**Background**

Factories and open yards move parts, tools and small trailers between buildings all day, and each trip ties up a driver. They need a heavy four-wheel robotic platform: an unmanned electric carrier, driven by radio or over the mobile network, that takes loads on a flat deck and pulls trailers. The maker is a small sheet-metal and machine shop and will build 30 a year.

**Goals**

- Carry 300 kg at 15 km/h, and tow 1,000 kg at 5 km/h on level, hard ground.
- Offer a flat deck of at least 1.4 x 0.6 m, no more than 0.7 m high when empty.
- Cover 30 km in a ten-hour shift and recharge in ten hours overnight.
- With a full deck and no trailer, climb a 15 % ramp and stand on it without power.
- Stop within 4 m from 15 km/h with a full deck, and within 3 m from 5 km/h with a trailer, also in the wet.
- Turn round in a yard 8 m wide.
- Cross 25 mm thresholds with every wheel on the ground.
- Let one person free a dead vehicle so that it can be pushed.

**Constraints**

- At most 2.0 m long, and 1.5 m wide at any steering angle; at least 110 mm clear of the ground; own mass at most 300 kg.
- Trailers are unbraked. Their drawbar eye has a 25 mm hole, lies 360 mm above the ground and bears down with up to 75 kg. Their lamps plug into an ISO 1724 socket.
- Works outdoors in rain, to IP44.
- A middle-priced product. There is no money for dies, moulds or casting patterns, and all welding is done by hand.

# The design

**What the load asks of four wheels**

I take 250 kg for the vehicle, so it weighs 550 kg laden and the longest train 1,550 kg. Each wheel carries 550 x 9.81 / 4 = 1.35 kN. Over a threshold I allow three times that, 4.05 kN. With 2 % rolling resistance the train needs 1,550 x 9.81 x 0.02 = 304 N, and the ramp 550 x 9.81 x 0.17 = 917 N for a short time.

Skid steering would save the steering gear. On this 1,160 mm wheelbase and 1,004 mm track, turning on the spot at 0.7 friction needs 3.78 kN x 0.58 m / 1.004 m = 2.18 kN a side, and the tyres of one side grip only 1.89 kN. So the front wheels steer and the rear ones drive. I buy quad wheels, 483 mm across, and lay the deck above them, because its flat top can then run the whole length.

**Eighteen to one under a low axle**

Two motors would need two controllers and two gear trains. One 2 kW brushless motor with a bought differential does the work. At 3,000 rpm and 18.1 to 1 the wheels turn at 166 rpm, which is 15.1 km/h. Its 6.4 N m become 6.4 x 18.1 x 0.95 = 110 N m, or 455 N at the tyres, and three times that for moments.

A single gear stage fails on ground clearance. A 17-tooth pinion of module 1.5 would need a wheel 462 mm across on an axle only 241 mm up. I use two stages, 20/75 and 17/82. The lowest ear of the case then clears the ground by 132 mm. At peak torque the final mesh carries 330 / 0.082 = 4.0 kN, about 280 MPa at the pinion's tooth roots, so the gears are hobbed from 16MnCr5 and case hardened. The case is milled from aluminium plate, since a casting needs a pattern.

The wheels stand 227 mm outside the swing arms, which bends the axle by 4.05 kN x 0.227 m = 920 N m. That gives 189 MPa in a 45 x 4 mm tube of S355. The half shafts carry the wheels as well as turning them: 4.05 kN x 81.5 mm on a 25 mm seat is 215 MPa, so they are tempered 42CrMo4.

**Keeping every wheel down**

Without springs, a stiff frame lifts a wheel at each threshold. The rear axle hangs on a swing arm with two coil-overs, and each front wheel on one wishbone. All have 40 mm of travel each way and about 22 N/mm at the wheel. I set the middle of the travel at 200 kg on deck; the last 100 kg lower it 11 mm and leave 29 mm of bump. Double wishbones would keep the front wheels upright but add another set of bushed joints a side. With a single one the wheel leans 5.2 degrees at full travel, which I accept at 15 km/h.

The wishbone legs are 30 x 30 x 3 mm tube in S355. The front leg is the worse loaded and sees about 185 MPa where its plate ends.

A worm gearmotor turns a pinion on a rack. Steering a standing, laden wheel on dry concrete takes about 94 N m at each kingpin (0.7 x 1.35 kN on a scrub lever of 99 mm), which means 2.7 kN at the rack straight ahead and 3.0 kN at full lock. The gearmotor gives 45 / 0.020 = 2.25 kN rated and 3.5 kN briefly. Steering at a standstill is therefore for moments only. The worm holds the setting without a brake.

**A frame that can be sawn, a skin that can be folded**

A folded sheet hull would need doublers wherever a damper, pivot or hitch pushes on it. I weld 36 lengths of 40 x 40 x 3 mm S235 tube in a jig instead. Half the payload between two posts, tripled, bends a top rail with 4.4 kN x 0.46 m / 4 = 506 N m: 104 MPa. Braces at hitch height lead the trailer's pull forward. The hitch jaws are 10 mm plate; 750 N of nose weight 55 mm behind the rail gives 31 MPa.

Welding moves the frame, so it is drilled afterwards through templates, and panel holes of 6.5 mm let each M5 screw find its rivet nut. The skin is 3 mm 5052 aluminium, laser cut and folded. The deck's 1.4 m² weighs 11 kg; in steel it would be 33. Three ribs carry it over the battery bay. They end 19 mm short of the rails, and if the whole payload stands there, 490 N at each rib end bend a 140 mm strip of sheet across that gap: 490 x 19 / (140 x 3² / 6) = 44 MPa at rest.

**Stopping what has no brakes of its own**

A spring-applied 16 N m brake on the motor gives 16 x 18.1 / 0.2415 = 1,200 N, against 809 N on the ramp. A slipping wheel would free it through the differential, so each rear hub also has a hydraulic disc. An emergency stop adds 350 N from these at once, 1,550 N in all. I estimate that the laden rear tyres grip 1,560 N. The stop from 15 km/h is then 4.2² x 550 / (2 x 1,550) = 3.1 m.

The trailer is worst behind an empty deck in the wet, where I estimate 490 N of grip: 1.39² x 1,250 / (2 x 490) = 2.5 m. This holds only at 5 km/h, so a sensor in the lower jaw sees the drawbar and limits the speed. A broken lead counts as a trailer.

A handle on the tail frees the brakes by cable. Its contact keeps the drives dead until it is home again.

**The battery bay and what leaves it**

A 60 V, 100 Ah battery lies low between the axles. Thirty laden kilometres take about 1.3 kWh at 70 % efficiency, and 150 W of electronics another 1.5, out of 6 kWh. The bay's walls are bedded in sealant, and a foam gasket closes it under the deck. Cables leave through split grommets. Those to the axle cross beside the swing arm's pivot, where their clips move only 8 mm each way; the brake lines cross in slack loops.

**Order of building**

The axle is built on the bench and hung first, then wishbones, steering gear, nose panels and front hubs. Battery, shelf and floor follow, then end and side panels, deck and wheels. The motor comes off by four outside screws without draining the oil.

**Against the brief**

The model that follows has none of the changes asked for below; all but the ratchet's shaft end hold up its release.

- 300 kg at 15 km/h: met, 15.1. Towing 1,000 kg on the level: met, 304 N against 455.
- Deck: met, 1.62 m long and 0.70 m wide at the waist; about 610 mm high when empty.
- Shift: 2.8 of 6 kWh by calculation; to be tested. Charging: ten hours need 10 A and the circuit takes 15; to be tested with the charger, which is still to be chosen.
- Ramp: met on short ramps, with 1,370 N of brief pull and 1,200 N of holding; a long one would need twice the motor's rated torque.
- Stops: missed from 15 km/h in the wet, where some 1.0 kN of grip gives 4.9 m. In the dry it is 3.1 m, and with a trailer in the wet 2.5 m; both are to be tested, as they rest on estimated grip. For the wet, front discs must add 500 N, and the steering arms make room for them: less 100 N of rear grip as the nose dips, 4.2² x 550 / (2 x 1,400) = 3.5 m. That leaves the brakes little over 0.1 s to bite, also to be tested.
- Turning: met, about 6.5 m over the tyres at 30 degrees of inner lock.
- Thresholds: met, with 29 mm of bump left. A full deck with full nose weight presses the rear suspension up to 21 mm further, on to its buffers.
- Pushing a dead vehicle: handle effort to be tested. The worm keeps the steering where it was, so the vehicle rolls only that way until its motor gets a shaft end for a ratchet, through the left nose panel; the tyre leaves no room for a crank. On the ramp a freed, full vehicle is pulled away by 809 N, so the handle must brake again when let go.
- Length about 1.75 m, width 1.18 m straight and 1.35 m at full lock: met. Clearance: met under the gear case, with 132 mm. Under the hull about 115 mm are left with one axle at full bump and the other in full droop, before the tyres squash; to be tested.
- Mass: 250 kg planned. Adding up the pieces gives nearer 270, and the changes asked for here add 7 for the deck and perhaps 8 for front brakes and scanners: 285, still under 300; to be weighed.
- Drawbar and socket: met with 200 kg aboard, with a 22 mm pin and an ISO 1724 socket. The jaws then stand at 360 mm; under an empty deck they are 24 mm higher, and the eye must be lifted in. With 75 kg on it that is no lift by hand, so the lower jaw must sit 24 mm lower, on a longer pin. A light eye can then float beyond the sensor's 6 mm, so the sensor must see the pin instead, and the pin be stowed elsewhere without a trailer.
- IP44: to be tested. Price: not costed. Tooling: met for moulds, patterns and forming dies; pads and gaskets need only cheap steel-rule cutters.

These weak spots can't stay. The front wheels are unbraked. The vehicle's only stop button is on the tail, so a site working to ISO 3691-4 must add more, and safety-rated detection of people. Both belong on the vehicle: a button on the nose, and at each end a safety scanner that opens the stop circuit while that end leads, as the rear one sees any trailer in tow; range, rain, backing up to a trailer and price have to be worked out. Heavy, compact loads should reach beyond the battery bay, since a threshold triples the stress at the rib ends. At 132 MPa the welded sheet would stay bent, so the deck must be 5 mm thick: 132 x 3² / 5² = 48 MPa, for 7 kg more. A load at one end of the ribs can almost double that, so compact ones must reach beyond the bay even then.

design.py (build123d, millimetres) builds the pieces and their assembly, and ends with product, the parts list, where each made piece names the folder of its shop programs. Its other words: bodies: what moves as one, the first standing still; joins: how the copies of a body hold; joints: a tree, each at 0 in the pose drawn; stops: copies that meet at the end of a range; loops: pins that close a linkage; couples: gears, screws, belts and cables; rolls: how it runs on the floor; springs: their two ends; cables: drawn only; order: each copy with the way it comes from, and how far; show: about six seconds of the product at work; along: threaded on before the wire is fixed; bends: pressed aside as the other moves; carries: the load of its use; yearly: how many are made in a year; spec: the ratings, loads, sizes and flows of such a product; drives: what moves each axis; tools: tool points with their payload; unit: two parts of one bought reducer or screw. Part 1 of 5:

FILE: design.py
"""Heavy four-wheel cargo and towing platform: 300 kg on the deck at 15 km/h, and 1000 kg in tow at 5.

The nose points to -y and the vehicle's left is +x. A welded tube frame carries an aluminium skin.
One 2 kW motor drives a rigid, disc-braked rear axle on a swing arm; the front wheels steer on sprung wishbones.
"""

from functools import cache
from math import acos, atan2, cos, degrees, hypot, pi, radians, sin, tan

from build123d import *


SIDES = {"left": 1, "right": -1}
X, Y, Z = Vector(1, 0, 0), Vector(0, 1, 0), Vector(0, 0, 1)
CLEAR = {3: 3.4, 4: 4.5, 5: 5.5, 6: 6.6, 8: 9, 10: 11}
PITCH = {3: 0.5, 4: 0.7, 5: 0.8, 6: 1, 8: 1.25, 10: 1.5, 12: 1.75, 16: 2}
LEAD_IN, GRIP, SEAT_GRIP, BUSH_GRIP = 0.5, 0.012, 0.02, 0.03
# Countersunk rivet nuts as set: hole, head and length, and where the thread starts behind the bulge
RIVET_NUTS, RIVET_THREAD_AT = {5: (7, 9, 13), 6: (9, 11, 15)}, 5
# Their holes are drilled on the welded frame, through one template a panel, to 0.3; the panels' holes let each M5 screw float 0.75
FLOAT_HOLE = 6.5

# Wheels: 19x7.00-8 on 8 x 5.5 rims, four M10 studs on a 110 circle
TYRE_R, TYRE_W, TREAD_DEPTH, TREAD_PITCHES = 241.5, 178, 8, 26
BEAD_R, RIM_W, RIM_LIP_R, RIM_WELL_R, RIM_T = 101.6, 140, 114, 86, 2.5
WHEEL_X, AXLE_Y = 502, 580
HUB_FACE_X, HUB_FLANGE_T, HUB_FLANGE_D, HUB_PILOT_D, DISC_T = WHEEL_X - 2, 12, 134, 70, 3.5
STUD_CIRCLE, WHEEL_STUDS = 110, 4

# Skin
SKIN, SKIN_R = 3, 4
# Cut edges that a hand meets are broken with a hand-held chamfering tool: the outer skin's on both faces, between laser and brake, and the open ends of tubes
EDGE_BREAK = 0.3
# A slanted edge crosses a fold square, for this far on each side
FOLD_LAND = 1
DECK_Z, DECK_DROP, FACET_SLOPE, STEEP_SLOPE, SEAM_GAP = 585, 42, 45, 72, 0.3
DECK_FRONT_Y, DECK_REAR_Y, FENDER_X, WAIST_X = -790, 836, 428, 352
WAIST_Y, WAIST_LENGTH, WAIST_RUN = 55, 640, 64
DECK_FRONT_X, DECK_REAR_X, DECK_TAIL_RUN, SKIRT_LEG = 368, 300, 30, 30
STRIP_X, STRIP_W, STRIP_T, STRIP_FRONT_Y = 175, 100, 1, -772
FACE_Y, FACE_X, FACE_Z, FACE_H, FACE_CORNER = -870, 259, 370, 261, 27
BEVEL_SCREW_X, BEVEL_SCREW_W, BROW_HOLE = 238, 48, (271, 53)
CHIN_SLOT_AT, CHIN_SLOT = (257, 82), (6, 16)
SLOTS, SLOT_PITCH, SLOT_W, SLOT_H, SLOT_Z = 15, 26.5, 9, 66, 305
HEADLAMP_X, HEADLAMP_Z, HEADLAMP_W, HEADLAMP_H, HEADLAMP_EAR, HEADLAMP_LEDS = 143, 398, 150, 40, 29, 6
INDICATOR_X, INDICATOR_Z, MARKER_W, MARKER_H, MARKER_LIP = 199, 456, 70, 42, 5
CHEEK_X, CHEEK_ANGLE, CHEEK_FLANGE = 261, 30, 33
CHEEK_TIP, CHEEK_KNEE, CHEEK_HEEL = (238, 536), (130, 494), (90, 275)
CHEEK_SCREW = 247, 282
CHEEK_STUD = 239, 415
ARM_WINDOW_Y, ARM_WINDOW_Z = (-682, -485), (204, 298)
ISOLATOR_Y, ISOLATOR_Z, PANEL_HOLE, LEAD_CLIP_AT = -205, 385, 22.3, (-175, 430)
AXLE_SLOT_W, AXLE_SLOT_Z = 84, 320
BAFFLE_T, BAFFLE_X, BAFFLE_DEPTH, BAFFLE_H, BAFFLE_STUD_X = 2, 196, 19, 80, 213
TAIL_LAMP_X, TAIL_LAMP_Z = {"Brake lens": 110, "Tail lens": 190, "Indicator lens": 270}, 430
RELEASE_AT, CHARGE_AT, TRAILER_AT, REAR_SONAR_X, REAR_SONAR_Z = (220, 490), (-130, 280), (130, 280), 250, 280
TRAILER_HOLE, TRAILER_SCREW_R, SONAR_D, SONAR_L, REAR_SONAR_OUT = 32, 26.5, 18, 55, 17
# The front sonars stand out of the chin, and look up so that their beam clears the floor: across, down the chin, and their tilt
FRONT_SONAR_X, FRONT_SONAR_W, SONAR_TILT = 160, 40, 5
# Along the sonar from the chin's outer face: out to its own face, and back to its bracket
FRONT_SONAR_OUT, SONAR_BRACKET_BACK = 14, 26
SONAR_SLOT, SONAR_BRACKET_W, SONAR_STUD_X, SONAR_STUD_W = (20, 34), 60, 21, 87
JUNCTION_Z, JUNCTION_EAR = 462, 55
# The one stop button stands on the tail beside the hitch, its head beyond the deck's edge: outside both wheel tracks, in reach from either side and under no load
STOP_AT, STOP_BOX, STOP_HEAD, STOP_GLAND = (-110, 500), (64, 50), 30, (16, 15)
# The antennas stand in the left waist, open to the sky and guarded by the fenders: their bracket's middle, height and studs
ANTENNA_Y, ANTENNA_Z, ANTENNA_PITCH, ANTENNA_LEAD = 105, 478, 70, (105, 430)
WAIST_OUT, WAIST_STUD_PITCH, WAIST_STUD_RISE = 93, 70, 24
RIB_XS, RIB, RIB_WALL = (-140, 0, 140), (40, 20), 2

# Frame of 40 x 40 x 3 tube
TUBE, TUBE_WALL, TUBE_R, LUG_T = 40, 3, 4, 6
FLOOR_Z, HULL_X, NOSE_X = 170, 350, 265
NOSE_Y, SHOULDER_Y, BAY_END_Y, TAIL_Y = -780, -300, 200, 790
HITCH_Z, HITCH_Y, HITCH_W, HITCH_T, HITCH_PIN_D = 360, 845, 80, 10, 22
# A sensor lies sunk in the lower jaw, under the drawbar's eye: its place from the pin, thread, length and sinking, and the height of its lead's grommet
DRAWBAR_SENSOR_AT, DRAWBAR_SENSOR_D, DRAWBAR_SENSOR_L, DRAWBAR_SENSOR_SINK, DRAWBAR_LEAD_Z = (0, -24), 12, 35, 0.5, 270
SILL_Z, RAIL_Z = FLOOR_Z + SKIN + TUBE / 2, DECK_Z - SKIN - TUBE / 2
SILL_TOP, RAIL_UNDER = SILL_Z + TUBE / 2, RAIL_Z - TUBE / 2
BAY_Y, NOSE_MID_Y, RAIL_MID_Y = (SHOULDER_Y + BAY_END_Y) / 2, (NOSE_Y + SHOULDER_Y) / 2, (SHOULDER_Y + TAIL_Y) / 2
BAY_LENGTH, BRACE_Y = BAY_END_Y - SHOULDER_Y - 2 * TUBE, (BAY_END_Y + TAIL_Y - TUBE) / 2
PANEL_TOP = DECK_Z - SKIN - LUG_T - 1
RAIL_SCREWS, SILL_SCREWS, NOSE_SCREWS, BRACE_SCREWS = (-450, -150, 150, 450), (-150, 150), (-180, 180), (-235, 235)
CROSS_SCREWS, NOSE_CROSS_SCREWS, TAIL_POST_SCREW_Z = (-240, 240), (-150, 150), 200
DECK_TAB_L, DECK_STUD_OUT = 44, 27
DECK_TABS = [(NOSE_X, -680), (NOSE_X, -400), (HULL_X, 470), (HULL_X, 730)]
NOSE_BRACKET_X, NOSE_TAB, NOSE_POST_Y, STRUT_Y = 260, 36, -425, 385

# Suspension: 40 up and 40 down at each wheel
# The springs hold this height with 200 kg on the deck: empty it stands 24 higher, fully laden 11 lower
WHEEL_TRAVEL, PIVOT_D, PIVOT_HOLE, PIVOT_STANDOFF, BUSH_FLANGE, END_PLAY, KEEPER_PLAY = 40, 16, 10.2, 40, 2, 0.6, 0.4
# Shims on both sides of each pivot are picked from 0.5 to 2.5, and take up the spread of the welded lugs
PIVOT_SHIM = (10.2, 26, 1.5)
PIVOT_LUG_OUT = BUSH_FLANGE + END_PLAY / 2 + PIVOT_SHIM[2] + LUG_T / 2
ARM_TUBE, ARM_PIVOT_X, ARM_Z, SPINE_Y, SPINE_L = 30, 60, SILL_TOP + PIVOT_STANDOFF, -533, 150
FRONT_LEG_Y, REAR_LEG_Y, REAR_LEG_ANGLE, GUSSET_X = -592, -476, 15, (160, 345)
KINGPIN_X, KINGPIN_D, CASTER = WHEEL_X - 77, 16, 5
KNUCKLE_D, KNUCKLE_W, KNUCKLE_H, KNUCKLE_L, CLEVIS_W, CLEVIS_DEPTH, CLEVIS_T = 66, 44, 56, 36, 76, 42, 10
CLEVIS_H = KNUCKLE_H + 2 * (BUSH_FLANGE + CLEVIS_T) + END_PLAY
LEG_RUN = KINGPIN_X - CLEVIS_DEPTH - ARM_PIVOT_X - ARM_TUBE / 2
SWING_X, SWING_Y, SWING_END_Y, SWING_CROSS_Y, SWING_NOSE = 275, BAY_END_Y + PIVOT_STANDOFF, 630, 310, 25
SLEEVE_D, SLEEVE_L, SADDLE_X, U_BOLT_X, U_BOLT_D, AXLE_PLATE_T = 28, 54, 15, 36, 8, 10
# A damper's eye floats on its screw, with more play than its welded and coated lugs can take from it; the lock nut is only run up to the lug
EYE_W, EYE_PLAY, EYE_STANDOFF, SPRING_SEATS = 20, 1.2, 22, (40, 30)
FRONT_DAMPER_X, FRONT_DAMPER_Y, REAR_DAMPER_Y = 200, -552, 430
DAMPER_TOP_Z = RAIL_UNDER - EYE_STANDOFF
DAMPER_FOOT_Z = {"front": ARM_Z + ARM_TUBE / 2 + LUG_T + EYE_STANDOFF, "rear": SILL_TOP + EYE_STANDOFF}
SWING_ANGLE = {"front": round(degrees(WHEEL_TRAVEL / (WHEEL_X - ARM_PIVOT_X)), 1), "rear": round(degrees(WHEEL_TRAVEL / (AXLE_Y - SWING_Y)), 1)}
# Wire, outside diameter, active coils, preload: 210 and 70 N/mm, 22 N/mm at each wheel
SPRINGS = {"front": (12, 66, 6.5, 14), "rear": (10, 62, 10.5, 24)}
# Polyurethane buffers on the damper rods take the last 25 mm of bump in front and 21 behind: diameter and length, and their squeeze at full bump
BUFFER, BUFFER_SQUEEZE = (34, 30), {"front": 8, "rear": 12}

# Brake hoses and release cable pass to the swing arm beside its pivot, each in a slack loop between two holds: their diameter, and their bends in diameters
LINE_D, HOSE_BEND, RELEASE_BEND = 5, 5, 10
# The screws of their clips: under the damper rail, on top of the swing arm's cross tube, and behind it for the right hose
RELEASE_HANGER_X, LOOP_CLIP_XS, CROSS_CLIP_X = 200, {"release": 140, "right": 185, "left": 215}, -160

# Steering: rack and pinion ahead of the axle, arms splayed for Ackermann's rule
STEER_ARM_OUT, STEER_ARM_L, STEER_ARM_T, STEER_BALL_RISE = 27, 70, 8, 5.5
RACK_Y, RACK_D, RACK_BALL_X, RACK_TRAVEL, RACK_GAPS = -660, 22, 149, 33, 15
RACK_SEAT, RACK_FACE, RACK_SEAT_L = 8, 9, 30
STEER_MODULE, STEER_TEETH, STEER_SHAFT_D = 2, 20, 18
BALL_W, BALL_SPACER, ROD_END_REACH, ROD_END_D = 14, 2, 43, 28
RACK_TOP = ARM_Z - BALL_W / 2 - BALL_SPACER
RACK_Z, PINION_Y = RACK_TOP - RACK_SEAT, RACK_Y - RACK_FACE + STEER_MODULE - STEER_MODULE * STEER_TEETH / 2
RACK_BOX_X, RACK_BOX_Y, RACK_BOX_H, RACK_PLAY, RACK_COVER_T = 49, (-40, 54), 41, 0.08, 12
# The teeth stay inside the wipers from lock to lock
GUIDE_SEAT_D, GUIDE_D, GUIDE_SPAN, WIPER, STOP_COLLAR = 28, 36, (25, 89), (RACK_D, 30, 5), (RACK_D, 40, 12)
RACK_BOX_SCREWS = [(x, y) for x in (-39, 39) for y in (-30, 46)]
PINION_POCKET_D, PINION_W, PINION_HUB, RACK_DRAIN_D, RACK_COVER_HOLE = 48, 18, (30, 9), 22, 32
THRUST_WASHER, ACCESS_D = (18.25, 32, 1.5), 14

# Rear axle, measured along it from the middle: case-hardened spur gears, 75/20 x 82/17 = 18.1 to 1
FIRST_MODULE, MOTOR_TEETH, COUNTER_TEETH = 1.5, 20, 75
FINAL_MODULE, PINION_TEETH, RING_TEETH, BACKLASH = 2, 17, 82, 0.12
COUNTER_AT = FINAL_MODULE * (PINION_TEETH + RING_TEETH) / 2
MOTOR_AT = COUNTER_AT + FIRST_MODULE * (MOTOR_TEETH + COUNTER_TEETH) / 2
RATIO = COUNTER_TEETH / MOTOR_TEETH * RING_TEETH / PINION_TEETH
CASE_ROOM, CASE_FLOOR, CASE_WALL, CASE_FLANGE, CASE_FACE, GASKET_T = 38, 48, 6, 12, 60, 0.5
CASE_LOBES = [(0, 88), (COUNTER_AT, 72), (MOTOR_AT, 53)]
CASE_EAR_OUT, CASE_EAR_R, CASE_FILLET, CASE_DOWEL_D = 7, 8, 9, 6
CASE_EARS = [(0, 180), (0, 120), (0, -120), (0, 81), (0, -81), (1, 78), (1, -78), (2, 0)]
CASE_DOWELS, CASE_JACKS = [(0, -150), (2, 30)], [(0, 150), (2, -30)]
AXLE_BOSS_R, COUNTER_BOSS_R, MOTOR_BOSS_R, PLUG_BOSS_R = 48, 31, 52, 13
# Oil stands up to the level plug, 52 above the axle, so that the counter wheel dips 11 and carries it to the motor's pinion
CASE_PLUGS = {"Drain plug": (-79, 0), "Level plug": (58, -54), "Breather": (205, 0)}
# Each pilot carries an O-ring of 2 mm cord, squeezed by a fifth
PILOT_L, CORD, GROOVE_W, GROOVE_DEPTH = 8, 2, 2.7, 1.6
TUBE_PILOT_D, TUBE_SCREWS, TUBE_SCREW_R, TUBE_FLANGE_T = 49, 6, 37, 8
MOTOR_D, MOTOR_L, MOTOR_PILOT_D, MOTOR_SCREW_R, MOTOR_SHAFT_D, MOTOR_PINION_TURN = 130, 135, 60, 72, 14, 9
MOTOR_EARS, MOTOR_FLANGE_T = (60, -60, 120, -120), 10
BRAKE_D, BRAKE_L, BRAKE_SCREW_R = 130, 48, 56
CAGE_D, CAGE_HALF, RING_SEAT, RING_W, RING_WEB, RING_SCREWS, RING_SCREW_R = 76, 30, -20, 24, 12, 6, 47
COUNTER_WHEEL_AT, COUNTER_WHEEL_W, COUNTER_SEAT_D, COUNTER_HUB_D = 10, 18, 25, 44
AXLE_TUBE_D, AXLE_TUBE_WALL, AXLE_TUBE_SPAN, WHEEL_BEARING_AT = 45, 4, (88, 390), 413
SHAFT_D, SHAFT_TIP, SHAFT_NECK_D, REAR_HUB_END = 30, 12, 22, HUB_FACE_X + 7
SPLINE_MODULE, SPLINE_TEETH, SPLINE_L, SPLINE_PLAY = 0.8, 25, 18, 0.04
INNER_BEARING_AT, OUTER_BEARING_AT, FRONT_HUB_END = HUB_FACE_X - 51, HUB_FACE_X + 2, HUB_FACE_X + 23
BEARINGS = {"6001": (12, 17.1, 28, 8), "6006": (30, 38, 55, 13), "6204": (20, 28.6, 47, 14), "6205": (25, 33.6, 52, 15), "6206": (30, 40, 62, 16)}
# Seats in hubs and rack housing are N7; those of the gear case are H7, and leave each shaft its end float when the gasket has settled
SEATS, END_FLOAT = {size: outside + (0.01 if size in ("6006", "6204") else -SEAT_GRIP) for size, (_, _, outside, _) in BEARINGS.items()}, 0.4
# Wheel brakes: 80 bar on a 30 mm piston gives 285 N m at each rear wheel
ROTOR_D, ROTOR_AT, ROTOR_T, ROTOR_PILOT_D, ROTOR_SCREW_R, ROTOR_FLANGE = 150, 445, 4, 44, 32, (82, 8)
CALIPER_FLANGE_D, CALIPER_FLANGE_SPAN, CALIPER_SCREW_R, CALIPER_SCREW_ANGLE = 110, (404, 412), 46, 25
# DIN 6885 keys: width, height, depth in the shaft, length
KEYS = {"Motor key": (5, 5, 3, 18), "Steering key": (6, 6, 3.5, 25), "Counter key": (8, 7, 4, 22), "Hub key": (8, 7, 4, 56)}
COUNTER_KEY_AT, HUB_KEY_AT = 24, 468

# Battery bay and electrics
BATTERY, BEARER_X, PAD_T, STRAP_W, STRAP_SCREW_Y, MOUNT_Y, MOUNT_H = (540, 330, 236), 170, 3, 30, 183, 135, 20
BATTERY_STOP_Y, BATTERY_PLAY = 110, 1
# Foam is squeezed by a third
FOAM_T, FOAM_SQUEEZED = 6, 4
LEDGE_Z, LEDGE_W, LEDGE_SCREWS, DECK_GASKET_W = DECK_Z - SKIN - FOAM_SQUEEZED, 17, (-150, 150), 8
BATTERY_Z = SILL_TOP + PAD_T
STRAP_TOP = BATTERY_Z + BATTERY[2] + FOAM_SQUEEZED + SKIN
SHELF, SHELF_LIP, SHELF_Z = (580, 380), 22, STRAP_TOP + MOUNT_H + SKIN
GROMMET_X, GROMMET_Z, GROMMET_HOLE, PIVOT_PORT_D, STOP_HANGER_X = 120, 510, 36, 25, 18
# The cables through each split grommet: across, up and diameter
GROMMETS = {"Tail grommet": {"brake": (8, -5, 4), "drive": (-8, -5, 5), "tail": (4, 9, 6), "trailer": (-8, 3, 7), "actuator": (9, 4, 5), "wheel brakes": (0, -10, 4)},
            "Power grommet": {"plus": (-7, 5, 8), "minus": (7, -5, 8), "charge plus": (5, 9, 4), "charge minus": (-5, -9, 4)},
            "Nose grommet": {"nose": (0, 8, 6), "camera": (8, -4, 5), "steer sensor": (-8, -4, 4)}, "Steering grommet": {"steer motor": (0, 0, 6)},
            "Antenna grommet": {"cellular": (-6, 3, 3), "satellite": (6, 0, 3), "radio": (-3, -5, 3)}, "Hitch grommet": {"drawbar": (0, 0, 4)},
            "Stop grommet": {"stop": (0, 7, 6), "interlock": (-7, -5, 4), "release": (7, -5, 4)}}
HANGER_D, MOTOR_CLIP_D, MOTOR_CLIP_X, LEAD_CLIP_D, CLIP_BAND, CLIP_W = 16, 22, 30, 8, 2, 15
CONTROLLER_AT, CONTROLLER = (100, 370), (200, 130, 60)
ACTUATOR_AT, ACTUATOR = (-170, 350), (140, 90, 70)
BOARD_AT, BOARD, BOARD_INSET, BOARD_T, STANDOFF_H = (-5, -60), (120, 200), 6, 1.6, 12
BOARD_HOLES = [(x * (BOARD[0] / 2 - BOARD_INSET), y) for x in (-1, 1) for y in (BOARD_INSET - BOARD[1] / 2, 0, BOARD[1] / 2 - BOARD_INSET)]
BOARD_PLUGS = {"supply": (-40, -88), "steer sensor": (-18, -90), "trailer": (4, -90), "nose": (32, -90), "computer": (52, -40), "radio": (52, 25), "remote stop": (52, 41), "stop": (52, 58),
               "interlock": (52, 76), "release": (38, 90), "tail": (12, 90), "drive": (-36, 90), "steer driver": (-52, 48), "contactor": (-52, 28), "brake": (-52, 12),
               "precharge": (-52, -14), "wheel brakes": (-52, -33)}
# Units on the shelf: middle, and length, width and height; each has a foot at both ends, held on a stud
UNITS = {"Battery plug": ((-255, -152), (44, 30, 22)), "Precharge relay": ((-55, 95), (40, 50, 28)), "Charge diode": ((-110, -155), (40, 24, 20)),
         "Fuse holder": ((-255, -61), (36, 100, 24)), "Fuse block": ((-212, -60), (36, 80, 26)), "Contactor": ((-245, 55), (56, 56, 44)), "Minus bar": ((-250, 150), (56, 24, 16)),
         "Converter": ((-150, -55), (75, 120, 40)), "Steering driver": ((-135, 85), (80, 64, 34)), "Computer": ((200, -45), (160, 130, 40)),
         "Router": ((232, 88), (96, 70, 28)), "Modem": ((115, 100), (70, 56, 24)), "Radio receiver": ((15, 110), (48, 32, 16))}
FOOT, FOOT_T = 12, 3


def at(point, z=Z, x=None):
    """A place whose z axis points along z."""
    z = Vector(z)
    return Plane(Vector(point), x if x is not None else (Y if abs(z.X) > 0.9 else X - z * z.X), z).location


def polar(radius, angle, centre=(0, 0)):
    return centre[0] + radius * cos(radians(angle)), centre[1] + radius * sin(radians(angle))


def circle_of(radius, count, start=0, centre=(0, 0)):
    return [polar(radius, start + k * 360 / count, centre) for k in range(count)]


def outline(points, plane=Plane.XY):
    """A flat face through (x, y) corners; a third number rounds that corner."""
    corners, ends = [Vector(*p[:2]) for p in points], []
    for k, p in enumerate(points):
        here = corners[k]
        back, on = (corners[k - 1] - here).normalized(), (corners[(k + 1) % len(points)] - here).normalized()
        radius, half = p[2] if len(p) > 2 else 0, radians(back.get_angle(on)) / 2
        ends.append([here + back * radius / tan(half), here + (back + on).normalized() * radius * (1 / sin(half) - 1), here + on * radius / tan(half)] if radius else [here])
    edges = []
    for end, following in zip(ends, ends[1:] + ends[:1]):
        if len(end) > 1:
            edges.append(Edge.make_three_point_arc(*end))
        if (following[0] - end[-1]).length > 1e-6:
            edges.append(Edge.make_line(end[-1], following[0]))
    return plane * Face(Wire(edges))


def both_sides(half):
    """An outline from its +x half."""
    return [*half, *[(-p[0], *p[1:]) for p in reversed(half)]]


def formed(line, t, r, plane=Plane.XY):
    """The section of a strip t thick whose middle follows line, bent to r inside."""
    line, left, right = [Vector(*p) for p in line], [], []
    ways = [(b - a).normalized() for a, b in zip(line, line[1:])]
    for p, a, b in zip(line, ways[:1] + ways, ways + ways[-1:]):
        shift, turn = Z.cross(a + b) * (t / 2 / (1 + a.dot(b))), a.cross(b).Z
        radii = (0, 0) if abs(turn) < 1e-6 else (r, r + t) if turn > 0 else (r + t, r)
        left.append(((p + shift).X, (p + shift).Y, radii[0]))
        right.append(((p - shift).X, (p - shift).Y, radii[1]))
    return outline(right + left[::-1], plane)


def slab(points, t, plane=Plane.XY, mode=Mode.ADD):
    """Extrudes an outline t along the plane's normal."""
    extrude(outline(points, plane), abs(t), dir=plane.z_dir * (1 if t > 0 else -1), mode=mode)


def setback(angle):
    """From the sharp outside corner of a fold in the skin to where its radius begins."""
    return (SKIN_R + SKIN) * tan(radians(angle) / 2)


def fold(edge, angle, span, leaf):
    """Folds skin away from the outer face at the plane's x axis, over span, and carries it on as the outline leaf. Gives the leaf's plane."""
    axis = Axis(edge.origin - edge.z_dir * (SKIN_R + SKIN), -edge.x_dir)
    across = Plane(edge.origin, edge.x_dir, -edge.y_dir)
    revolve(outline([(span[0], 0), (span[0], -SKIN), (span[1], -SKIN), (span[1], 0)], across), axis, angle)
    normal = edge.z_dir.rotate(Axis((0, 0, 0), axis.direction), angle)
    plane = Plane(axis.position + normal * (SKIN_R + SKIN), edge.x_dir, normal)
    slab(leaf, -SKIN, plane)
    return plane


def holes(points, d, depth=2 * SKIN, plane=Plane.XY):
    """Plain holes from the plane down."""
    with Locations(plane), Locations(*[tuple(p) for p in points]):
        Cylinder(d / 2, depth, align=(Align.CENTER, Align.CENTER, Align.MAX), mode=Mode.SUBTRACT)


def slot(width, length, point, plane):
    """A slot along y, through the skin under the plane."""
    slab([(point[0] + a * width / 2, point[1] + b * length / 2, width / 2) for a, b in ((1, -1), (1, 1), (-1, 1), (-1, -1))], -SKIN, plane, Mode.SUBTRACT)


def break_edges(panel, size, below=None, open_hole=None):
    """Chamfers both rims of the skin's cut faces, or those under the height below. Round holes stay square for their studs, screws and glands, but those of the diameter open_hole."""
    across = lambda edge: abs(edge.length - SKIN) < 1e-4
    straights = [face.edges().filter_by(GeomType.LINE) for face in panel.faces()]
    rims = [edge for edges in straights if any(map(across, edges)) for edge in edges if not across(edge)]
    rims += panel.edges().filter_by(GeomType.CIRCLE).filter_by(lambda edge: round(2 * edge.radius, 2) == open_hole)
    if size:
        chamfer([edge for edge in rims if below is None or edge.bounding_box().max.Z < below], size)


def rivet_holes(points, thread, plane):
    hole, head, _ = RIVET_NUTS[thread]
    with Locations(plane), Locations(*points):
        CounterSinkHole(hole / 2, head / 2, 2 * SKIN, 90)


def blind_depths(d, engaged):
    """A blind hole is tapped two pitches past the screw's tip, and drilled two more."""
    return engaged + 2 * PITCH[d], engaged + 4 * PITCH[d]


def blind_taps(points, d, engaged, plane):
    for size, depth in zip((d, round(d - PITCH[d], 1)), blind_depths(d, engaged)):
        holes(points, size, depth, plane)


def blend(sketch, r):
    """Rounds every corner of a sketch."""
    ways = lambda v: [e % end for e in sketch.edges() for end in (0, 1) if (e @ end - Vector(v)).length < 1e-4]
    fillet([v for v in sketch.vertices() if abs(Vector.dot(*ways(v))) < 0.9999], r)


def boss(d, z0, z1, point=(0, 0), mode=Mode.ADD):
    with Locations((*point, (z0 + z1) / 2)):
        Cylinder(d / 2, abs(z1 - z0), mode=mode)


def seat(d, mouth, floor, point=(0, 0)):
    """A bore with a lead-in at its mouth."""
    way = 1 if floor > mouth else -1
    section = outline([(0, mouth), (d / 2 + LEAD_IN, mouth), (d / 2, mouth + way * LEAD_IN), (d / 2, floor), (0, floor)], Plane.XZ)
    revolve(Pos(*point) * section, Axis((*point, 0), Z), mode=Mode.SUBTRACT)


def block(length, width, z0, z1, point=(0, 0), r=0, mode=Mode.ADD):
    slab([(point[0] + a * length / 2, point[1] + b * width / 2, r) for a, b in ((1, -1), (1, 1), (-1, 1), (-1, -1))], z1 - z0, Plane.XY.offset(z0), mode)


def stepped(start, steps, inside=False, lead=LEAD_IN):
    """The (radius, z) line of a shaft or bore from start through (diameter, to z) steps, with a lead-in on each outer corner."""
    line, way = [], -1 if inside else 1
    for k, (d, end) in enumerate(steps):
        first, last = (n not in range(len(steps)) or way * (d - steps[n][0]) > 2 * lead for n in (k - 1, k + 1))
        line += [(d / 2 - way * lead, start), (d / 2, start + lead)] if first else [(d / 2, start)]
        line += [(d / 2, end - lead), (d / 2 - way * lead, end)] if last else [(d / 2, end)]
        start = end
    return line


def turned(outside, bore=None, grooves=()):
    """Revolves a piece about z from its outer line and its bore, and sinks (from z, to z, radius, to radius) grooves."""
    revolve(outline(outside + (bore[::-1] if bore else [(0, outside[-1][1]), (0, outside[0][1])]), Plane.XZ), Axis.Z)
    for z0, z1, r0, r1 in grooves:
        revolve(outline([(r0, z0), (r1, z0), (r1, z1), (r0, z1)], Plane.XZ), Axis.Z, mode=Mode.SUBTRACT)


def relief(d, shoulder, way=1):
    """The groove in which a thread ends before its shoulder."""
    return (*sorted((shoulder, shoulder + way * (3 if d < 12 else 4))), round(d / 2 - 0.75 * PITCH[d], 1), d / 2 + 0.1)


def gear_face(module, teeth, z, backlash=BACKLASH):
    """20 degree involute teeth, the first on +x."""
    pitch_r = module * teeth / 2
    base_r, root_r, tip_r = pitch_r * cos(radians(20)), pitch_r - 1.25 * module, pitch_r + module
    involute = lambda r: tan(acos(min(base_r / r, 1))) - acos(min(base_r / r, 1))
    half = lambda r: degrees((pi * module / 2 - backlash) / (2 * pitch_r) + involute(pitch_r) - involute(r))
    foot_r = max(base_r, root_r + 0.35 * module)
    root_half = half(foot_r) + degrees(0.3 * module / root_r)
    side = [[(root_r, root_half), (root_r + 0.3 * (foot_r - root_r), 0.75 * half(foot_r) + 0.25 * root_half), (foot_r, half(foot_r))],
            [(r, half(r)) for r in (foot_r, (foot_r + tip_r) / 2, tip_r)]]
    arcs = [*[[(r, -a) for r, a in arc] for arc in side], [(tip_r, -half(tip_r)), (tip_r, 0), (tip_r, half(tip_r))], *[arc[::-1] for arc in side[::-1]],
            [(root_r, root_half), (root_r, 180 / teeth), (root_r, 360 / teeth - root_half)]]
    return Face(Wire([Edge.make_three_point_arc(*[(*polar(r, a + k * 360 / teeth), z) for r, a in arc]) for k in range(teeth) for arc in arcs]))


def cut_teeth(module, teeth, z0, z1, backlash=BACKLASH):
    blank = Face(Wire.make_circle(module * (teeth / 2 + 2), Plane.XY.offset(z0)), [gear_face(module, teeth, z0, backlash).outer_wire()])
    extrude(blank, z1 - z0, dir=Z, mode=Mode.SUBTRACT)


def keyway_to(key, d):
    """From the axis to the floor of a hub's keyway."""
    return d / 2 + KEYS[key][1] - KEYS[key][2] + 0.3


def keyway(key, d, z0, z1):
    block(keyway_to(key, d), KEYS[key][0], z0, z1, (keyway_to(key, d) / 2, 0), mode=Mode.SUBTRACT)


def key_plane(key, d, z):
    return Plane((d / 2 - KEYS[key][2], 0, z), Z, X)


def key_outline(key):
    w, length = KEYS[key][0], KEYS[key][3]
    return [(a * length / 2, b * w / 2, w / 2) for a, b in ((1, -1), (1, 1), (-1, 1), (-1, -1))]


def keyseat(key, d, z):
    slab(key_outline(key), KEYS[key][1], key_plane(key, d, z), Mode.SUBTRACT)


# ---------------------------------------------------------------- Skin

# The crease round the deck's top, from the nose along the left side: each corner, and the slope of the facet that starts there
DECK_HALF = [((DECK_FRONT_X, DECK_FRONT_Y), STEEP_SLOPE), ((FENDER_X, DECK_FRONT_Y + (FENDER_X - DECK_FRONT_X) * tan(radians(CHEEK_ANGLE))), FACET_SLOPE),
             ((FENDER_X, WAIST_Y - WAIST_LENGTH / 2 - WAIST_RUN), FACET_SLOPE), ((WAIST_X, WAIST_Y - WAIST_LENGTH / 2), FACET_SLOPE),
             ((WAIST_X, WAIST_Y + WAIST_LENGTH / 2), FACET_SLOPE), ((FENDER_X, WAIST_Y + WAIST_LENGTH / 2 + WAIST_RUN), FACET_SLOPE),
             ((FENDER_X, DECK_REAR_Y - DECK_TAIL_RUN), FACET_SLOPE), ((DECK_REAR_X, DECK_REAR_Y), STEEP_SLOPE)]
DECK_CORNERS = [Vector(*p) for p in both_sides([p for p, _ in DECK_HALF])]
DECK_SLOPES = [*[s for _, s in DECK_HALF], *[s for _, s in DECK_HALF[-2::-1]], FACET_SLOPE]
WAIST_FACETS = (3, 11)
DECK_STUDS = [(s * (x + DECK_STUD_OUT), y) for s in SIDES.values() for x, y in DECK_TABS]


def facet_line(k):
    """Facet k of the deck: a point of its crease, the way along it, the way outward and its slope."""
    k %= len(DECK_CORNERS)
    along = (DECK_CORNERS[k] - DECK_CORNERS[(k + 1) % len(DECK_CORNERS)]).normalized()
    return DECK_CORNERS[k], along, Z.cross(along), DECK_SLOPES[k]


def facet(k):
    """Where the fold of facet k begins, its span, and its leaf, mitred to both neighbours."""
    corner, along, out, slope = facet_line(k)
    origin = corner - out * setback(slope)
    normal = lambda o, s: Z * cos(radians(s)) + o * sin(radians(s))
    down = out * cos(radians(slope)) - Z * sin(radians(slope))
    length = DECK_DROP / sin(radians(slope)) - setback(slope)
    ends = []
    for other, way in ((k + 1, 1), (k - 1, -1)):
        point, _, its_out, its_slope = facet_line(other)
        its_normal, hollow = normal(its_out, its_slope), way * along.dot(its_out) > 0
        depth = 0 if hollow else SKIN
        mitre = lambda w: ((point - corner - down * (w + setback(slope)) + normal(out, slope) * depth).dot(its_normal) - depth) / along.dot(its_normal) + way * SEAM_GAP
        top = (point - its_out * setback(its_slope) - origin).dot(its_out) / along.dot(its_out)
        ends.append((way * max(way * top + SEAM_GAP, way * mitre(0)), mitre(length), top))
    (a, a_low, a_top), (b, b_low, b_top) = ends
    return Plane(origin, along, Z), slope, (a, b), [(a, 0), (b, 0), (b_low, length), (a_low, length)], origin + along * b_top


def skirt_ends():
    return sorted(facet(k)[4].Y for k in (WAIST_FACETS[0], WAIST_FACETS[0] + 1))


@cache
def make_deck(edge_break=EDGE_BREAK):
    """Origin in the middle of the top. The corner seams are TIG welded and ground flush."""
    top = []
    for k in range(len(DECK_CORNERS)):
        corner = facet(k)[4]
        inset = (WAIST_X - SKIRT_LEG) * (1 if corner.X > 0 else -1), corner.Y
        top += [inset] * (k - 1 in WAIST_FACETS) + [(corner.X, corner.Y)] + [inset] * (k in WAIST_FACETS)
    with BuildPart() as deck:
        slab(top, -SKIN)
        for k in range(len(DECK_CORNERS)):
            if k not in WAIST_FACETS:
                fold(*facet(k)[:4])
        holes(DECK_STUDS, 6)
        break_edges(deck, edge_break, 1 - DECK_DROP)
    return deck.part


@cache
def make_waist_skirt(edge_break=EDGE_BREAK):
    # The facet along the waist is folded apart, butt welded in and ground flush, as its blank would overlap its neighbours'
    edge, slope, span, leaf, _ = facet(WAIST_FACETS[0])
    y0, y1 = (y - WAIST_Y for y in skirt_ends())
    with BuildPart() as skirt:
        slab([(-SKIRT_LEG, y0), (-setback(slope), y0), (-setback(slope), y1), (-SKIRT_LEG, y1)], -SKIN)
        fold(Plane(edge.origin - Vector(WAIST_X, WAIST_Y), edge.x_dir, Z), slope, span, leaf)
        break_edges(skirt, edge_break, 1 - DECK_DROP)
    return skirt.part


RIB_L = BAY_LENGTH - 2 * (LEDGE_W + 2)


@cache
def make_deck_rib():
    """Stitch welded under the deck where it spans the battery bay, and lifts off with it"""
    with BuildPart() as rib:
        block(*RIB, -RIB_L / 2, RIB_L / 2)
        block(*[size - 2 * RIB_WALL for size in RIB], -RIB_L / 2, RIB_L / 2, mode=Mode.SUBTRACT)
    return rib.part


STRIP_L = DECK_REAR_Y - setback(STEEP_SLOPE) - 1 - STRIP_FRONT_Y


@cache
def make_grip_strip():
    """Self-adhesive rubber that keeps the load from sliding."""
    with BuildPart() as strip:
        block(STRIP_W, STRIP_L, 0, STRIP_T)
    return strip.part


# End panels are drawn as (x, height above the floor), side panels as (y, height); the outer face lies at z = 0
SLOT_XS = [(k - (SLOTS - 1) / 2) * SLOT_PITCH for k in range(SLOTS)]
# Places on the chin are (x, way down from its sharp corner); the sonars cross it at a slant
SONAR_SLANT = FACET_SLOPE - SONAR_TILT
SONAR_STUDS = [(s * FRONT_SONAR_X + e * SONAR_STUD_X, SONAR_STUD_W) for s in SIDES.values() for e in (-1, 1)]
HEADLAMP_STUDS = [(s * HEADLAMP_X, HEADLAMP_Z + e * HEADLAMP_EAR) for s in SIDES.values() for e in (-1, 1)]
CHEEK_STUDS, CHEEK_SCREWS = ([(s * x, z) for s in SIDES.values()] for x, z in (CHEEK_STUD, CHEEK_SCREW))
BAFFLE_STUDS = [(s * BAFFLE_STUD_X, SLOT_Z + 18) for s in SIDES.values()]
JUNCTION_STUDS = [(s * JUNCTION_EAR, JUNCTION_Z) for s in SIDES.values()]
FACE_TOP, FACE_BOTTOM = FACE_Z + FACE_H / 2, FACE_Z - FACE_H / 2
CHEEK_TOP = DECK_Z - DECK_DROP - 1.5


def marker_holes(points):
    for point in points:
        block(MARKER_W - 2 * MARKER_LIP, MARKER_H - 2 * MARKER_LIP, -SKIN, 0, point, MARKER_H / 2 - MARKER_LIP, Mode.SUBTRACT)


@cache
def make_front_panel(edge_break=EDGE_BREAK):
    top, bottom, chin = FACE_TOP - setback(FACET_SLOPE), FACE_BOTTOM + setback(FACET_SLOPE), FACE_X - FACE_CORNER
    slant = sin(radians(FACET_SLOPE))
    brow_l, chin_l = (CHEEK_TOP + 6 - FACE_TOP) / slant - setback(FACET_SLOPE), (FACE_BOTTOM - FLOOR_Z) / slant - setback(FACET_SLOPE)
    flare, neck = slant / tan(radians(CHEEK_ANGLE)), 5
    with BuildPart() as panel:
        slab(both_sides([(chin, bottom), (chin, bottom + FOLD_LAND), (FACE_X, bottom + FACE_CORNER), (FACE_X, top)]), -SKIN)
        brow = fold(Plane((0, top, 0), X, Z), FACET_SLOPE, (-FACE_X, FACE_X), both_sides([(FACE_X, 0), (FACE_X, neck), (FACE_X + flare * (brow_l - neck - 18), brow_l - 18), (FACE_X + flare * (brow_l - neck - 18), brow_l)]))
        jaw = fold(Plane((0, bottom, 0), -X, Z), FACET_SLOPE, (-chin, chin), both_sides([(chin, 0), (chin, FOLD_LAND), (NOSE_X + SKIN, FACE_CORNER), (NOSE_X + SKIN, chin_l)]))
        for bevel in (brow, jaw):
            holes([(s * BEVEL_SCREW_X, BEVEL_SCREW_W - setback(FACET_SLOPE)) for s in SIDES.values()], FLOAT_HOLE, plane=bevel)
        holes([(s * BROW_HOLE[0], BROW_HOLE[1] - setback(FACET_SLOPE)) for s in SIDES.values()], CLEAR[5], plane=brow)
        for s in SIDES.values():
            slot(*CHIN_SLOT, (s * CHIN_SLOT_AT[0], CHIN_SLOT_AT[1] - setback(FACET_SLOPE)), jaw)
            slot(*SONAR_SLOT, (s * FRONT_SONAR_X, FRONT_SONAR_W + SKIN / 2 / tan(radians(SONAR_SLANT)) - setback(FACET_SLOPE)), jaw)
        holes([(x, w - setback(FACET_SLOPE)) for x, w in SONAR_STUDS], 5, plane=jaw)
        for x in SLOT_XS:
            block(SLOT_W, SLOT_H, -SKIN, 0, (x, SLOT_Z), SLOT_W / 2, Mode.SUBTRACT)
        for s in SIDES.values():
            block(HEADLAMP_W + 2, HEADLAMP_H + 2, -SKIN, 0, (s * HEADLAMP_X, HEADLAMP_Z), 4, Mode.SUBTRACT)
        marker_holes([(s * INDICATOR_X, INDICATOR_Z) for s in SIDES.values()])
        holes(HEADLAMP_STUDS + CHEEK_STUDS + BAFFLE_STUDS + JUNCTION_STUDS, 5)
        holes(CHEEK_SCREWS, CLEAR[5])
        break_edges(panel, edge_break)
    return panel.part


@cache
def make_left_cheek(edge_break=EDGE_BREAK):
    """Its flange lies behind the front panel and shows through that panel's cut corner."""
    edge, foot, head = CHEEK_X - setback(CHEEK_ANGLE), FACE_BOTTOM + 4, FACE_TOP - 4
    shoulder = (CHEEK_TOP - FACE_TOP - SKIN) / sin(radians(CHEEK_ANGLE)) - setback(CHEEK_ANGLE)
    leaf = [(0, foot), (FOLD_LAND, foot), CHEEK_HEEL, CHEEK_KNEE, CHEEK_TIP, (CHEEK_TIP[0], CHEEK_TOP), (shoulder, CHEEK_TOP), (FOLD_LAND, FACE_TOP + SKIN), (FOLD_LAND, head), (0, head)]
    narrow, step = INDICATOR_X + MARKER_W / 2 + 2, INDICATOR_Z - MARKER_H / 2 - 4
    with BuildPart() as cheek:
        slab([(edge - CHEEK_FLANGE, foot), (edge, foot), (edge, head), (narrow, head), (narrow, step, 3), (edge - CHEEK_FLANGE, step, 3)], -SKIN)
        fold(Plane((edge, 0, 0), -Y, Z), CHEEK_ANGLE, (-head, -foot), [(-z, w) for w, z in leaf])
        holes([CHEEK_STUD, CHEEK_SCREW], CLEAR[5])
        break_edges(cheek, edge_break)
    return cheek.part


@cache
def make_right_cheek(edge_break=EDGE_BREAK):
    with BuildPart() as cheek:
        mirror(make_left_cheek(edge_break), Plane.YZ)
    return cheek.part


NOSE_PANEL_SCREWS = [(NOSE_MID_Y + y, z) for y in NOSE_SCREWS for z in (SILL_Z, RAIL_Z)]
SIDE_PANEL_SCREWS = [*[(RAIL_MID_Y + y, RAIL_Z) for y in RAIL_SCREWS], *[(BAY_Y + y, SILL_Z) for y in SILL_SCREWS],
                     *[(BRACE_Y + y, HITCH_Z) for y in BRACE_SCREWS], (TAIL_Y - TUBE / 2, TAIL_POST_SCREW_Z)]
REAR_PANEL_SCREWS = [*[(x, z) for x in CROSS_SCREWS for z in (HITCH_Z, RAIL_Z)], *[(s * (HULL_X - TUBE / 2), TAIL_POST_SCREW_Z) for s in SIDES.values()]]
BULKHEAD_SCREWS = [(x, z) for x in CROSS_SCREWS for z in (SILL_Z, RAIL_Z)]
NOSE_CROSS_YS = [NOSE_Y + TUBE / 2, *[SPINE_Y + e * (SPINE_L / 2 + PIVOT_LUG_OUT) for e in (-1, 1)]]
FLOOR_SCREWS = [*[(s * (NOSE_X - TUBE / 2), NOSE_MID_Y + y) for s in SIDES.values() for y in NOSE_SCREWS],
                *[(s * (HULL_X - TUBE / 2), BAY_Y + y) for s in SIDES.values() for y in SILL_SCREWS],
                *[(x, y) for x in CROSS_SCREWS for y in (SHOULDER_Y + TUBE / 2, BAY_END_Y - TUBE / 2)], *[(x, y) for x in NOSE_CROSS_SCREWS for y in NOSE_CROSS_YS[:2]]]


@cache
def make_nose_panel(edge_break=EDGE_BREAK):
    """Side of the nose, with the window for wishbone and tie rod."""
    front, tip = FACE_Y + 12, FACE_Y + 5
    (y0, y1), (z0, z1) = ARM_WINDOW_Y, ARM_WINDOW_Z
    with BuildPart() as panel:
        slab([(SHOULDER_Y - SKIN_R, FLOOR_Z), (SHOULDER_Y - SKIN_R, PANEL_TOP), (tip + PANEL_TOP - FACE_TOP, PANEL_TOP), (front, FACE_TOP + front - tip), (front, FACE_BOTTOM - front + tip),
              (tip + FACE_BOTTOM - FLOOR_Z, FLOOR_Z)], -SKIN)
        slab([(y0, z0, 6), (y1, z0, 6), (y1, z1, 6), (y0, z1, 6)], -SKIN, mode=Mode.SUBTRACT)
        holes(NOSE_PANEL_SCREWS, FLOAT_HOLE)
        break_edges(panel, edge_break)
    return panel.part


@cache
def side_panel():
    """Side of the hull; its front flange closes the shoulder."""
    y0, y1 = AXLE_Y - AXLE_SLOT_W / 2, AXLE_Y + AXLE_SLOT_W / 2
    reach = HULL_X - NOSE_X - SKIN - SKIN_R - 0.5
    with BuildPart() as panel:
        slab([(SHOULDER_Y, FLOOR_Z), (y0, FLOOR_Z, 6), (y0, AXLE_SLOT_Z, 36), (y1, AXLE_SLOT_Z, 36), (y1, FLOOR_Z, 6), (TAIL_Y + SKIN, FLOOR_Z, 3),
              (TAIL_Y + SKIN, PANEL_TOP, 3), (SHOULDER_Y, PANEL_TOP)], -SKIN)
        fold(Plane((SHOULDER_Y, 0, 0), Y, Z), 90, (FLOOR_Z, PANEL_TOP), [(FLOOR_Z, 0), (PANEL_TOP, 0), (PANEL_TOP, reach), (FLOOR_Z, reach)])
        holes(SIDE_PANEL_SCREWS, FLOAT_HOLE)
    return panel.part


WAIST_STUDS = [(ANTENNA_Y + e * WAIST_STUD_PITCH / 2, ANTENNA_Z + WAIST_STUD_RISE) for e in (-1, 1)]


@cache
def make_left_panel(edge_break=EDGE_BREAK):
    with BuildPart() as panel:
        add(side_panel())
        holes(WAIST_STUDS, 5)
        holes([ANTENNA_LEAD], GROMMET_HOLE)
        break_edges(panel, edge_break)
    return panel.part


@cache
def make_right_panel(edge_break=EDGE_BREAK):
    with BuildPart() as panel:
        mirror(side_panel(), Plane.YZ)
        holes([(-ISOLATOR_Y, ISOLATOR_Z)], PANEL_HOLE)
        holes([(-LEAD_CLIP_AT[0], LEAD_CLIP_AT[1])], CLEAR[5])
        break_edges(panel, edge_break)
    return panel.part


TRAILER_SCREWS = circle_of(TRAILER_SCREW_R, 3, 90)
TRAILER_STUDS = [(TRAILER_AT[0] + x, TRAILER_AT[1] + z) for x, z in TRAILER_SCREWS]
STOP_EARS = [(e * (STOP_BOX[0] + FOOT + 2) / 2, 0) for e in (-1, 1)]
STOP_STUDS = [(STOP_AT[0] + x, STOP_AT[1] + z) for x, z in STOP_EARS]

@cache
def make_rear_panel(edge_break=EDGE_BREAK):
    """Drawn from inside"""
    with BuildPart() as panel:
        block(2 * HULL_X - 1, PANEL_TOP - FLOOR_Z, -SKIN, 0, (0, (PANEL_TOP + FLOOR_Z) / 2), 3)
        block(HITCH_W + 6, TUBE + 2 * HITCH_T + 6, -SKIN, 0, (0, HITCH_Z), 3, Mode.SUBTRACT)
        marker_holes([(s * x, TAIL_LAMP_Z) for s in SIDES.values() for x in TAIL_LAMP_X.values()])
        holes([RELEASE_AT, CHARGE_AT], PANEL_HOLE)
        holes([(s * REAR_SONAR_X, REAR_SONAR_Z) for s in SIDES.values()], SONAR_D + 0.5)
        holes([TRAILER_AT], TRAILER_HOLE)
        holes([STOP_AT], STOP_GLAND[0] + 0.5)
        holes([(0, DRAWBAR_LEAD_Z)], GROMMET_HOLE)
        holes(REAR_PANEL_SCREWS, FLOAT_HOLE)
        holes(JUNCTION_STUDS + TRAILER_STUDS + STOP_STUDS, 5)
        break_edges(panel, edge_break)
    return panel.part


@cache
def make_floor(edge_break=EDGE_BREAK):
    """Closes nose and battery bay from below; four holes drain the nose and let a key reach the steering gear's screws"""
    front = FACE_Y + FACE_BOTTOM - FLOOR_Z + SKIN
    with BuildPart() as floor:
        slab(both_sides([(NOSE_X - 0.5, front, 3), (NOSE_X - 0.5, SHOULDER_Y, 3), (HULL_X - 0.5, SHOULDER_Y, 3), (HULL_X - 0.5, BAY_END_Y, 3)]), -SKIN)
        holes(FLOOR_SCREWS, FLOAT_HOLE)
        holes([(x, PINION_Y + y) for x, y in RACK_BOX_SCREWS], ACCESS_D)
        break_edges(floor, edge_break, open_hole=ACCESS_D)
    return floor.part


CONTROLLER_SCREWS, ACTUATOR_SCREWS = ([(a * (length + FOOT) / 2, b * (width / 2 - 15)) for a in (-1, 1) for b in (-1, 1)] for length, width, _ in (CONTROLLER, ACTUATOR))


@cache
def bulkhead():
    """Keeps spray out of the battery bay; its top is folded in as a ledge for the deck's gasket"""
    half, top = HULL_X - TUBE - 0.5, LEDGE_Z - setback(90)
    with BuildPart() as wall:
        slab(both_sides([(half, SILL_Z - TUBE / 2 + 1, 3), (half, top)]), -SKIN)
        fold(Plane((0, top, 0), X, Z), 90, (-half, half), both_sides([(half, 0), (half, LEDGE_W - setback(90))]))
        for s in SIDES.values():
            block(TUBE + 1, TUBE + 1, -SKIN, 0, (s * BEARER_X, SILL_Z), mode=Mode.SUBTRACT)
        holes(BULKHEAD_SCREWS, FLOAT_HOLE)
        holes([(s * GROMMET_X, GROMMET_Z) for s in SIDES.values()], GROMMET_HOLE)
    return wall.part


PIVOT_PORTS = [(s * ARM_PIVOT_X, ARM_Z) for s in SIDES.values()]


@cache
def make_front_bulkhead():
    """A plugged port in line with each wishbone's pivot screw lets it out: its head passes 17 beyond the wall, and stays 28 short of the battery"""
    with BuildPart() as wall:
        add(bulkhead())
        holes(PIVOT_PORTS, PIVOT_PORT_D)
    return wall.part


@cache
def make_rear_bulkhead():
    """Also the motor controller's cooling plate. The stop circuit leaves by a grommet of its own, in the middle"""
    with BuildPart() as wall:
        add(bulkhead())
        holes([(0, GROMMET_Z)], GROMMET_HOLE)
        for middle, screws in ((CONTROLLER_AT, CONTROLLER_SCREWS), (ACTUATOR_AT, ACTUATOR_SCREWS)):
            holes([(middle[0] + x, middle[1] + z) for x, z in screws], 5)
    return wall.part


@cache
def make_side_ledge():
    """Carries the deck's gasket from bulkhead to bulkhead; it lies with z = 0 on the top rail"""
    top = LEDGE_Z - RAIL_Z - SKIN / 2
    with BuildPart() as ledge:
        extrude(formed([(-12, SKIN / 2), (top, SKIN / 2), (top, LEDGE_W)], SKIN, SKIN_R, Plane.YZ), BAY_LENGTH / 2 - LEDGE_W - 0.5, both=True)
        holes([(x, 0) for x in LEDGE_SCREWS], FLOAT_HOLE, plane=Plane.XY.offset(SKIN))
    return ledge.part


@cache
def make_deck_gasket():
    """Soft closed-cell foam of 6 kPa, so that it doesn't lift the deck off its rails"""
    opening = 2 * (HULL_X - TUBE - LEDGE_W + 1), BAY_LENGTH - 2 * (LEDGE_W - 1)
    with BuildPart() as gasket:
        block(*[size + 2 * DECK_GASKET_W for size in opening], -FOAM_T, 0, r=DECK_GASKET_W + 3)
        block(*opening, -FOAM_T, 0, r=3, mode=Mode.SUBTRACT)
    return gasket.part


@cache
def make_vent_baffle():
    """Stops splashes behind the slots, and holds the camera that looks through the middle one"""
    near, far, tip = -BAFFLE_T / 2, -BAFFLE_DEPTH - BAFFLE_T / 2, BAFFLE_STUD_X + 11
    with BuildPart() as baffle:
        extrude(formed(both_sides([(tip, near), (BAFFLE_X, near), (BAFFLE_X, far)]), BAFFLE_T, BAFFLE_T, Plane.XZ), BAFFLE_H / 2, both=True)
        holes([(x, z - SLOT_Z) for x, z in BAFFLE_STUDS], CLEAR[5])
        holes([(0, 0)], 12.5, 2 * BAFFLE_DEPTH)
    return baffle.part


# A sonar's frame on its bracket, which lies on the chin's inner face: origin where the axis crosses the outer one, z along the axis
SONAR_ON_BRACKET = Plane((0, 0, -SKIN), X, (0, -cos(radians(SONAR_SLANT)), -sin(radians(SONAR_SLANT))))


@cache
def make_sonar_bracket():
    """Its foot lies on two studs inside the chin, and its leaf stands square to the sonar; y points down the chin"""
    middle, up = SONAR_ON_BRACKET.offset(-SONAR_BRACKET_BACK - BAFFLE_T / 2).origin, SONAR_ON_BRACKET.y_dir
    knee, top = middle + up * (BAFFLE_T / 2 - middle.Z) / up.Z, middle + up * SONAR_D
    stud = SONAR_STUD_W - FRONT_SONAR_W
    with BuildPart() as bracket:
        extrude(formed([(top.Y, top.Z), (knee.Y, knee.Z), (stud + 9, knee.Z)], BAFFLE_T, BAFFLE_T, Plane.YZ), SONAR_BRACKET_W / 2, both=True)
        holes([(0, 0)], SONAR_D + 0.5, BAFFLE_T, SONAR_ON_BRACKET.offset(-SONAR_BRACKET_BACK))
        holes([(e * SONAR_STUD_X, stud) for e in (-1, 1)], CLEAR[5], BAFFLE_T, Plane.XY.offset(BAFFLE_T))
    return bracket.part


ANTENNA_SPOTS = [(e * ANTENNA_PITCH / 2, WAIST_OUT) for e in (-1, 1)]


@cache
def make_antenna_bracket():
    """An angle on two studs of the left panel, y outward. It holds both antennas away from the deck's edge, clear of load and trailer"""
    with BuildPart() as bracket:
        extrude(formed([(SKIN / 2, WAIST_STUD_RISE + 12), (SKIN / 2, -SKIN / 2), (WAIST_OUT + 15, -SKIN / 2)], SKIN, SKIN_R, Plane.YZ), WAIST_STUD_PITCH / 2 + 20, both=True)
        holes([(e * WAIST_STUD_PITCH / 2, WAIST_STUD_RISE) for e in (-1, 1)], CLEAR[5], plane=Plane.XZ)
        holes(ANTENNA_SPOTS, 12.5)
    return bracket.part


# ---------------------------------------------------------------- Wheels: z points outward from the tyre's middle

def crown(z):
    return TYRE_R - 15 * (z / 80) ** 2


# Tread ribs of one pitch: from z, to z, start and length as shares of the pitch
TREAD = [(-12, -2, 0, 0.68), (2, 12, 0.08, 0.68), *[(*sorted((s * a, s * b)), start, length) for s in (-1, 1)
         for a, b, start, length in ((27, 37, 0.5, 0.68), (41, 51, 0.58, 0.68), (63, 79, 0.05, 0.6))]]
TREAD_TIES = [(-3, 3, 0.28, 0.2), (36, 42, 0.78, 0.2), (-42, -36, 0.78, 0.2)]


@cache
def make_tyre():
    half, step = TYRE_W / 2, 360 / TREAD_PITCHES
    wall = [(RIM_LIP_R + 1, RIM_W / 2), (128, half - 7), (165, half), (200, half - 3), (crown(74) - TREAD_DEPTH, 74), *[(crown(z) - TREAD_DEPTH, z) for z in (52, 26)]]
    lining = [(RIM_LIP_R + 1, 57), (130, 73), (165, half - 6), (198, half - 10), (213, 66), (220, 45), (224, 22)]
    across = lambda side, middle: [*side, (middle, 0), *[(r, -z) for r, z in side[::-1]]]
    with BuildPart() as tyre:
        with BuildSketch(Plane.XZ):
            with BuildLine():
                Spline(*across(wall, TYRE_R - TREAD_DEPTH))
                Spline(*across(lining, 225))
                for s in (-1, 1):
                    Polyline(*[(r, s * z) for r, z in (wall[0], (BEAD_R + 2, RIM_W / 2), (BEAD_R, RIM_W / 2 - 2), (BEAD_R, 55), lining[0])])
            make_face()
        revolve(axis=Axis.Z)
        lugs = []
        for z0, z1, start, length in TREAD + TREAD_TIES:
            sink = 1.5 * ((z0, z1, start, length) in TREAD_TIES)
            foot = lambda z: crown(z) - TREAD_DEPTH - (3 if abs(z) < 70 else 9)
            section = outline([(foot(z0), z0), (crown(z0) - sink, z0), (crown(z1) - sink, z1), (foot(z1), z1)], Plane.XZ)
            lugs.append(Solid.revolve(section, length * step, Axis.Z).rotate(Axis.Z, start * step))
        with PolarLocations(0, TREAD_PITCHES):
            add(lugs)
    return tyre.part


VALVE = Plane((BEAD_R - 8.5, 0, 38.5), Y, (-0.68, 0, 0.73))


@cache
def make_rim():
    seat, well, flange, disc = BEAD_R - RIM_T / 2, RIM_WELL_R + RIM_T / 2, (RIM_W + RIM_T) / 2, HUB_FACE_X - WHEEL_X + DISC_T / 2
    half = [(well, 33), (seat, 45), (seat, flange), (RIM_LIP_R - 1, flange), (RIM_LIP_R - 1, flange + 7)]
    with BuildPart() as rim:
        revolve(formed([(r, -z) for r, z in half[::-1]] + half, RIM_T, 2, Plane.XZ), Axis.Z)
        revolve(formed([(HUB_PILOT_D / 2, disc), (HUB_FLANGE_D / 2 + 4, disc), (RIM_WELL_R + 0.8, disc + 14)], DISC_T, 6, Plane.XZ), Axis.Z)
        holes(circle_of(STUD_CIRCLE / 2, WHEEL_STUDS, 45), 10.5, 10, Plane.XY.offset(disc + DISC_T))
        holes([(0, 0)], 9, 10, VALVE.offset(5))
    return rim.part


@cache
def make_valve():
    with BuildPart() as valve:
        turned([(4.5, -4), (4.5, 8), (3.5, 20), (4.5, 20), (4.5, 29), (3.5, 30)])
    return valve.part


# ---------------------------------------------------------------- Frame

# Each length of frame tube lies along z about its middle: its length, and its holes as (place, face, rivet nut's thread or 0 for a vent)
BESIDE, INSIDE, BELOW, ABOVE = (1, 0, 0), (-1, 0, 0), (0, -1, 0), (0, 1, 0)
pierced = lambda places, *faces, thread=5: [(z, face, thread) for z in places for face in faces]
TAIL_POST_Z = (RAIL_UNDER + SILL_Z - TUBE / 2) / 2
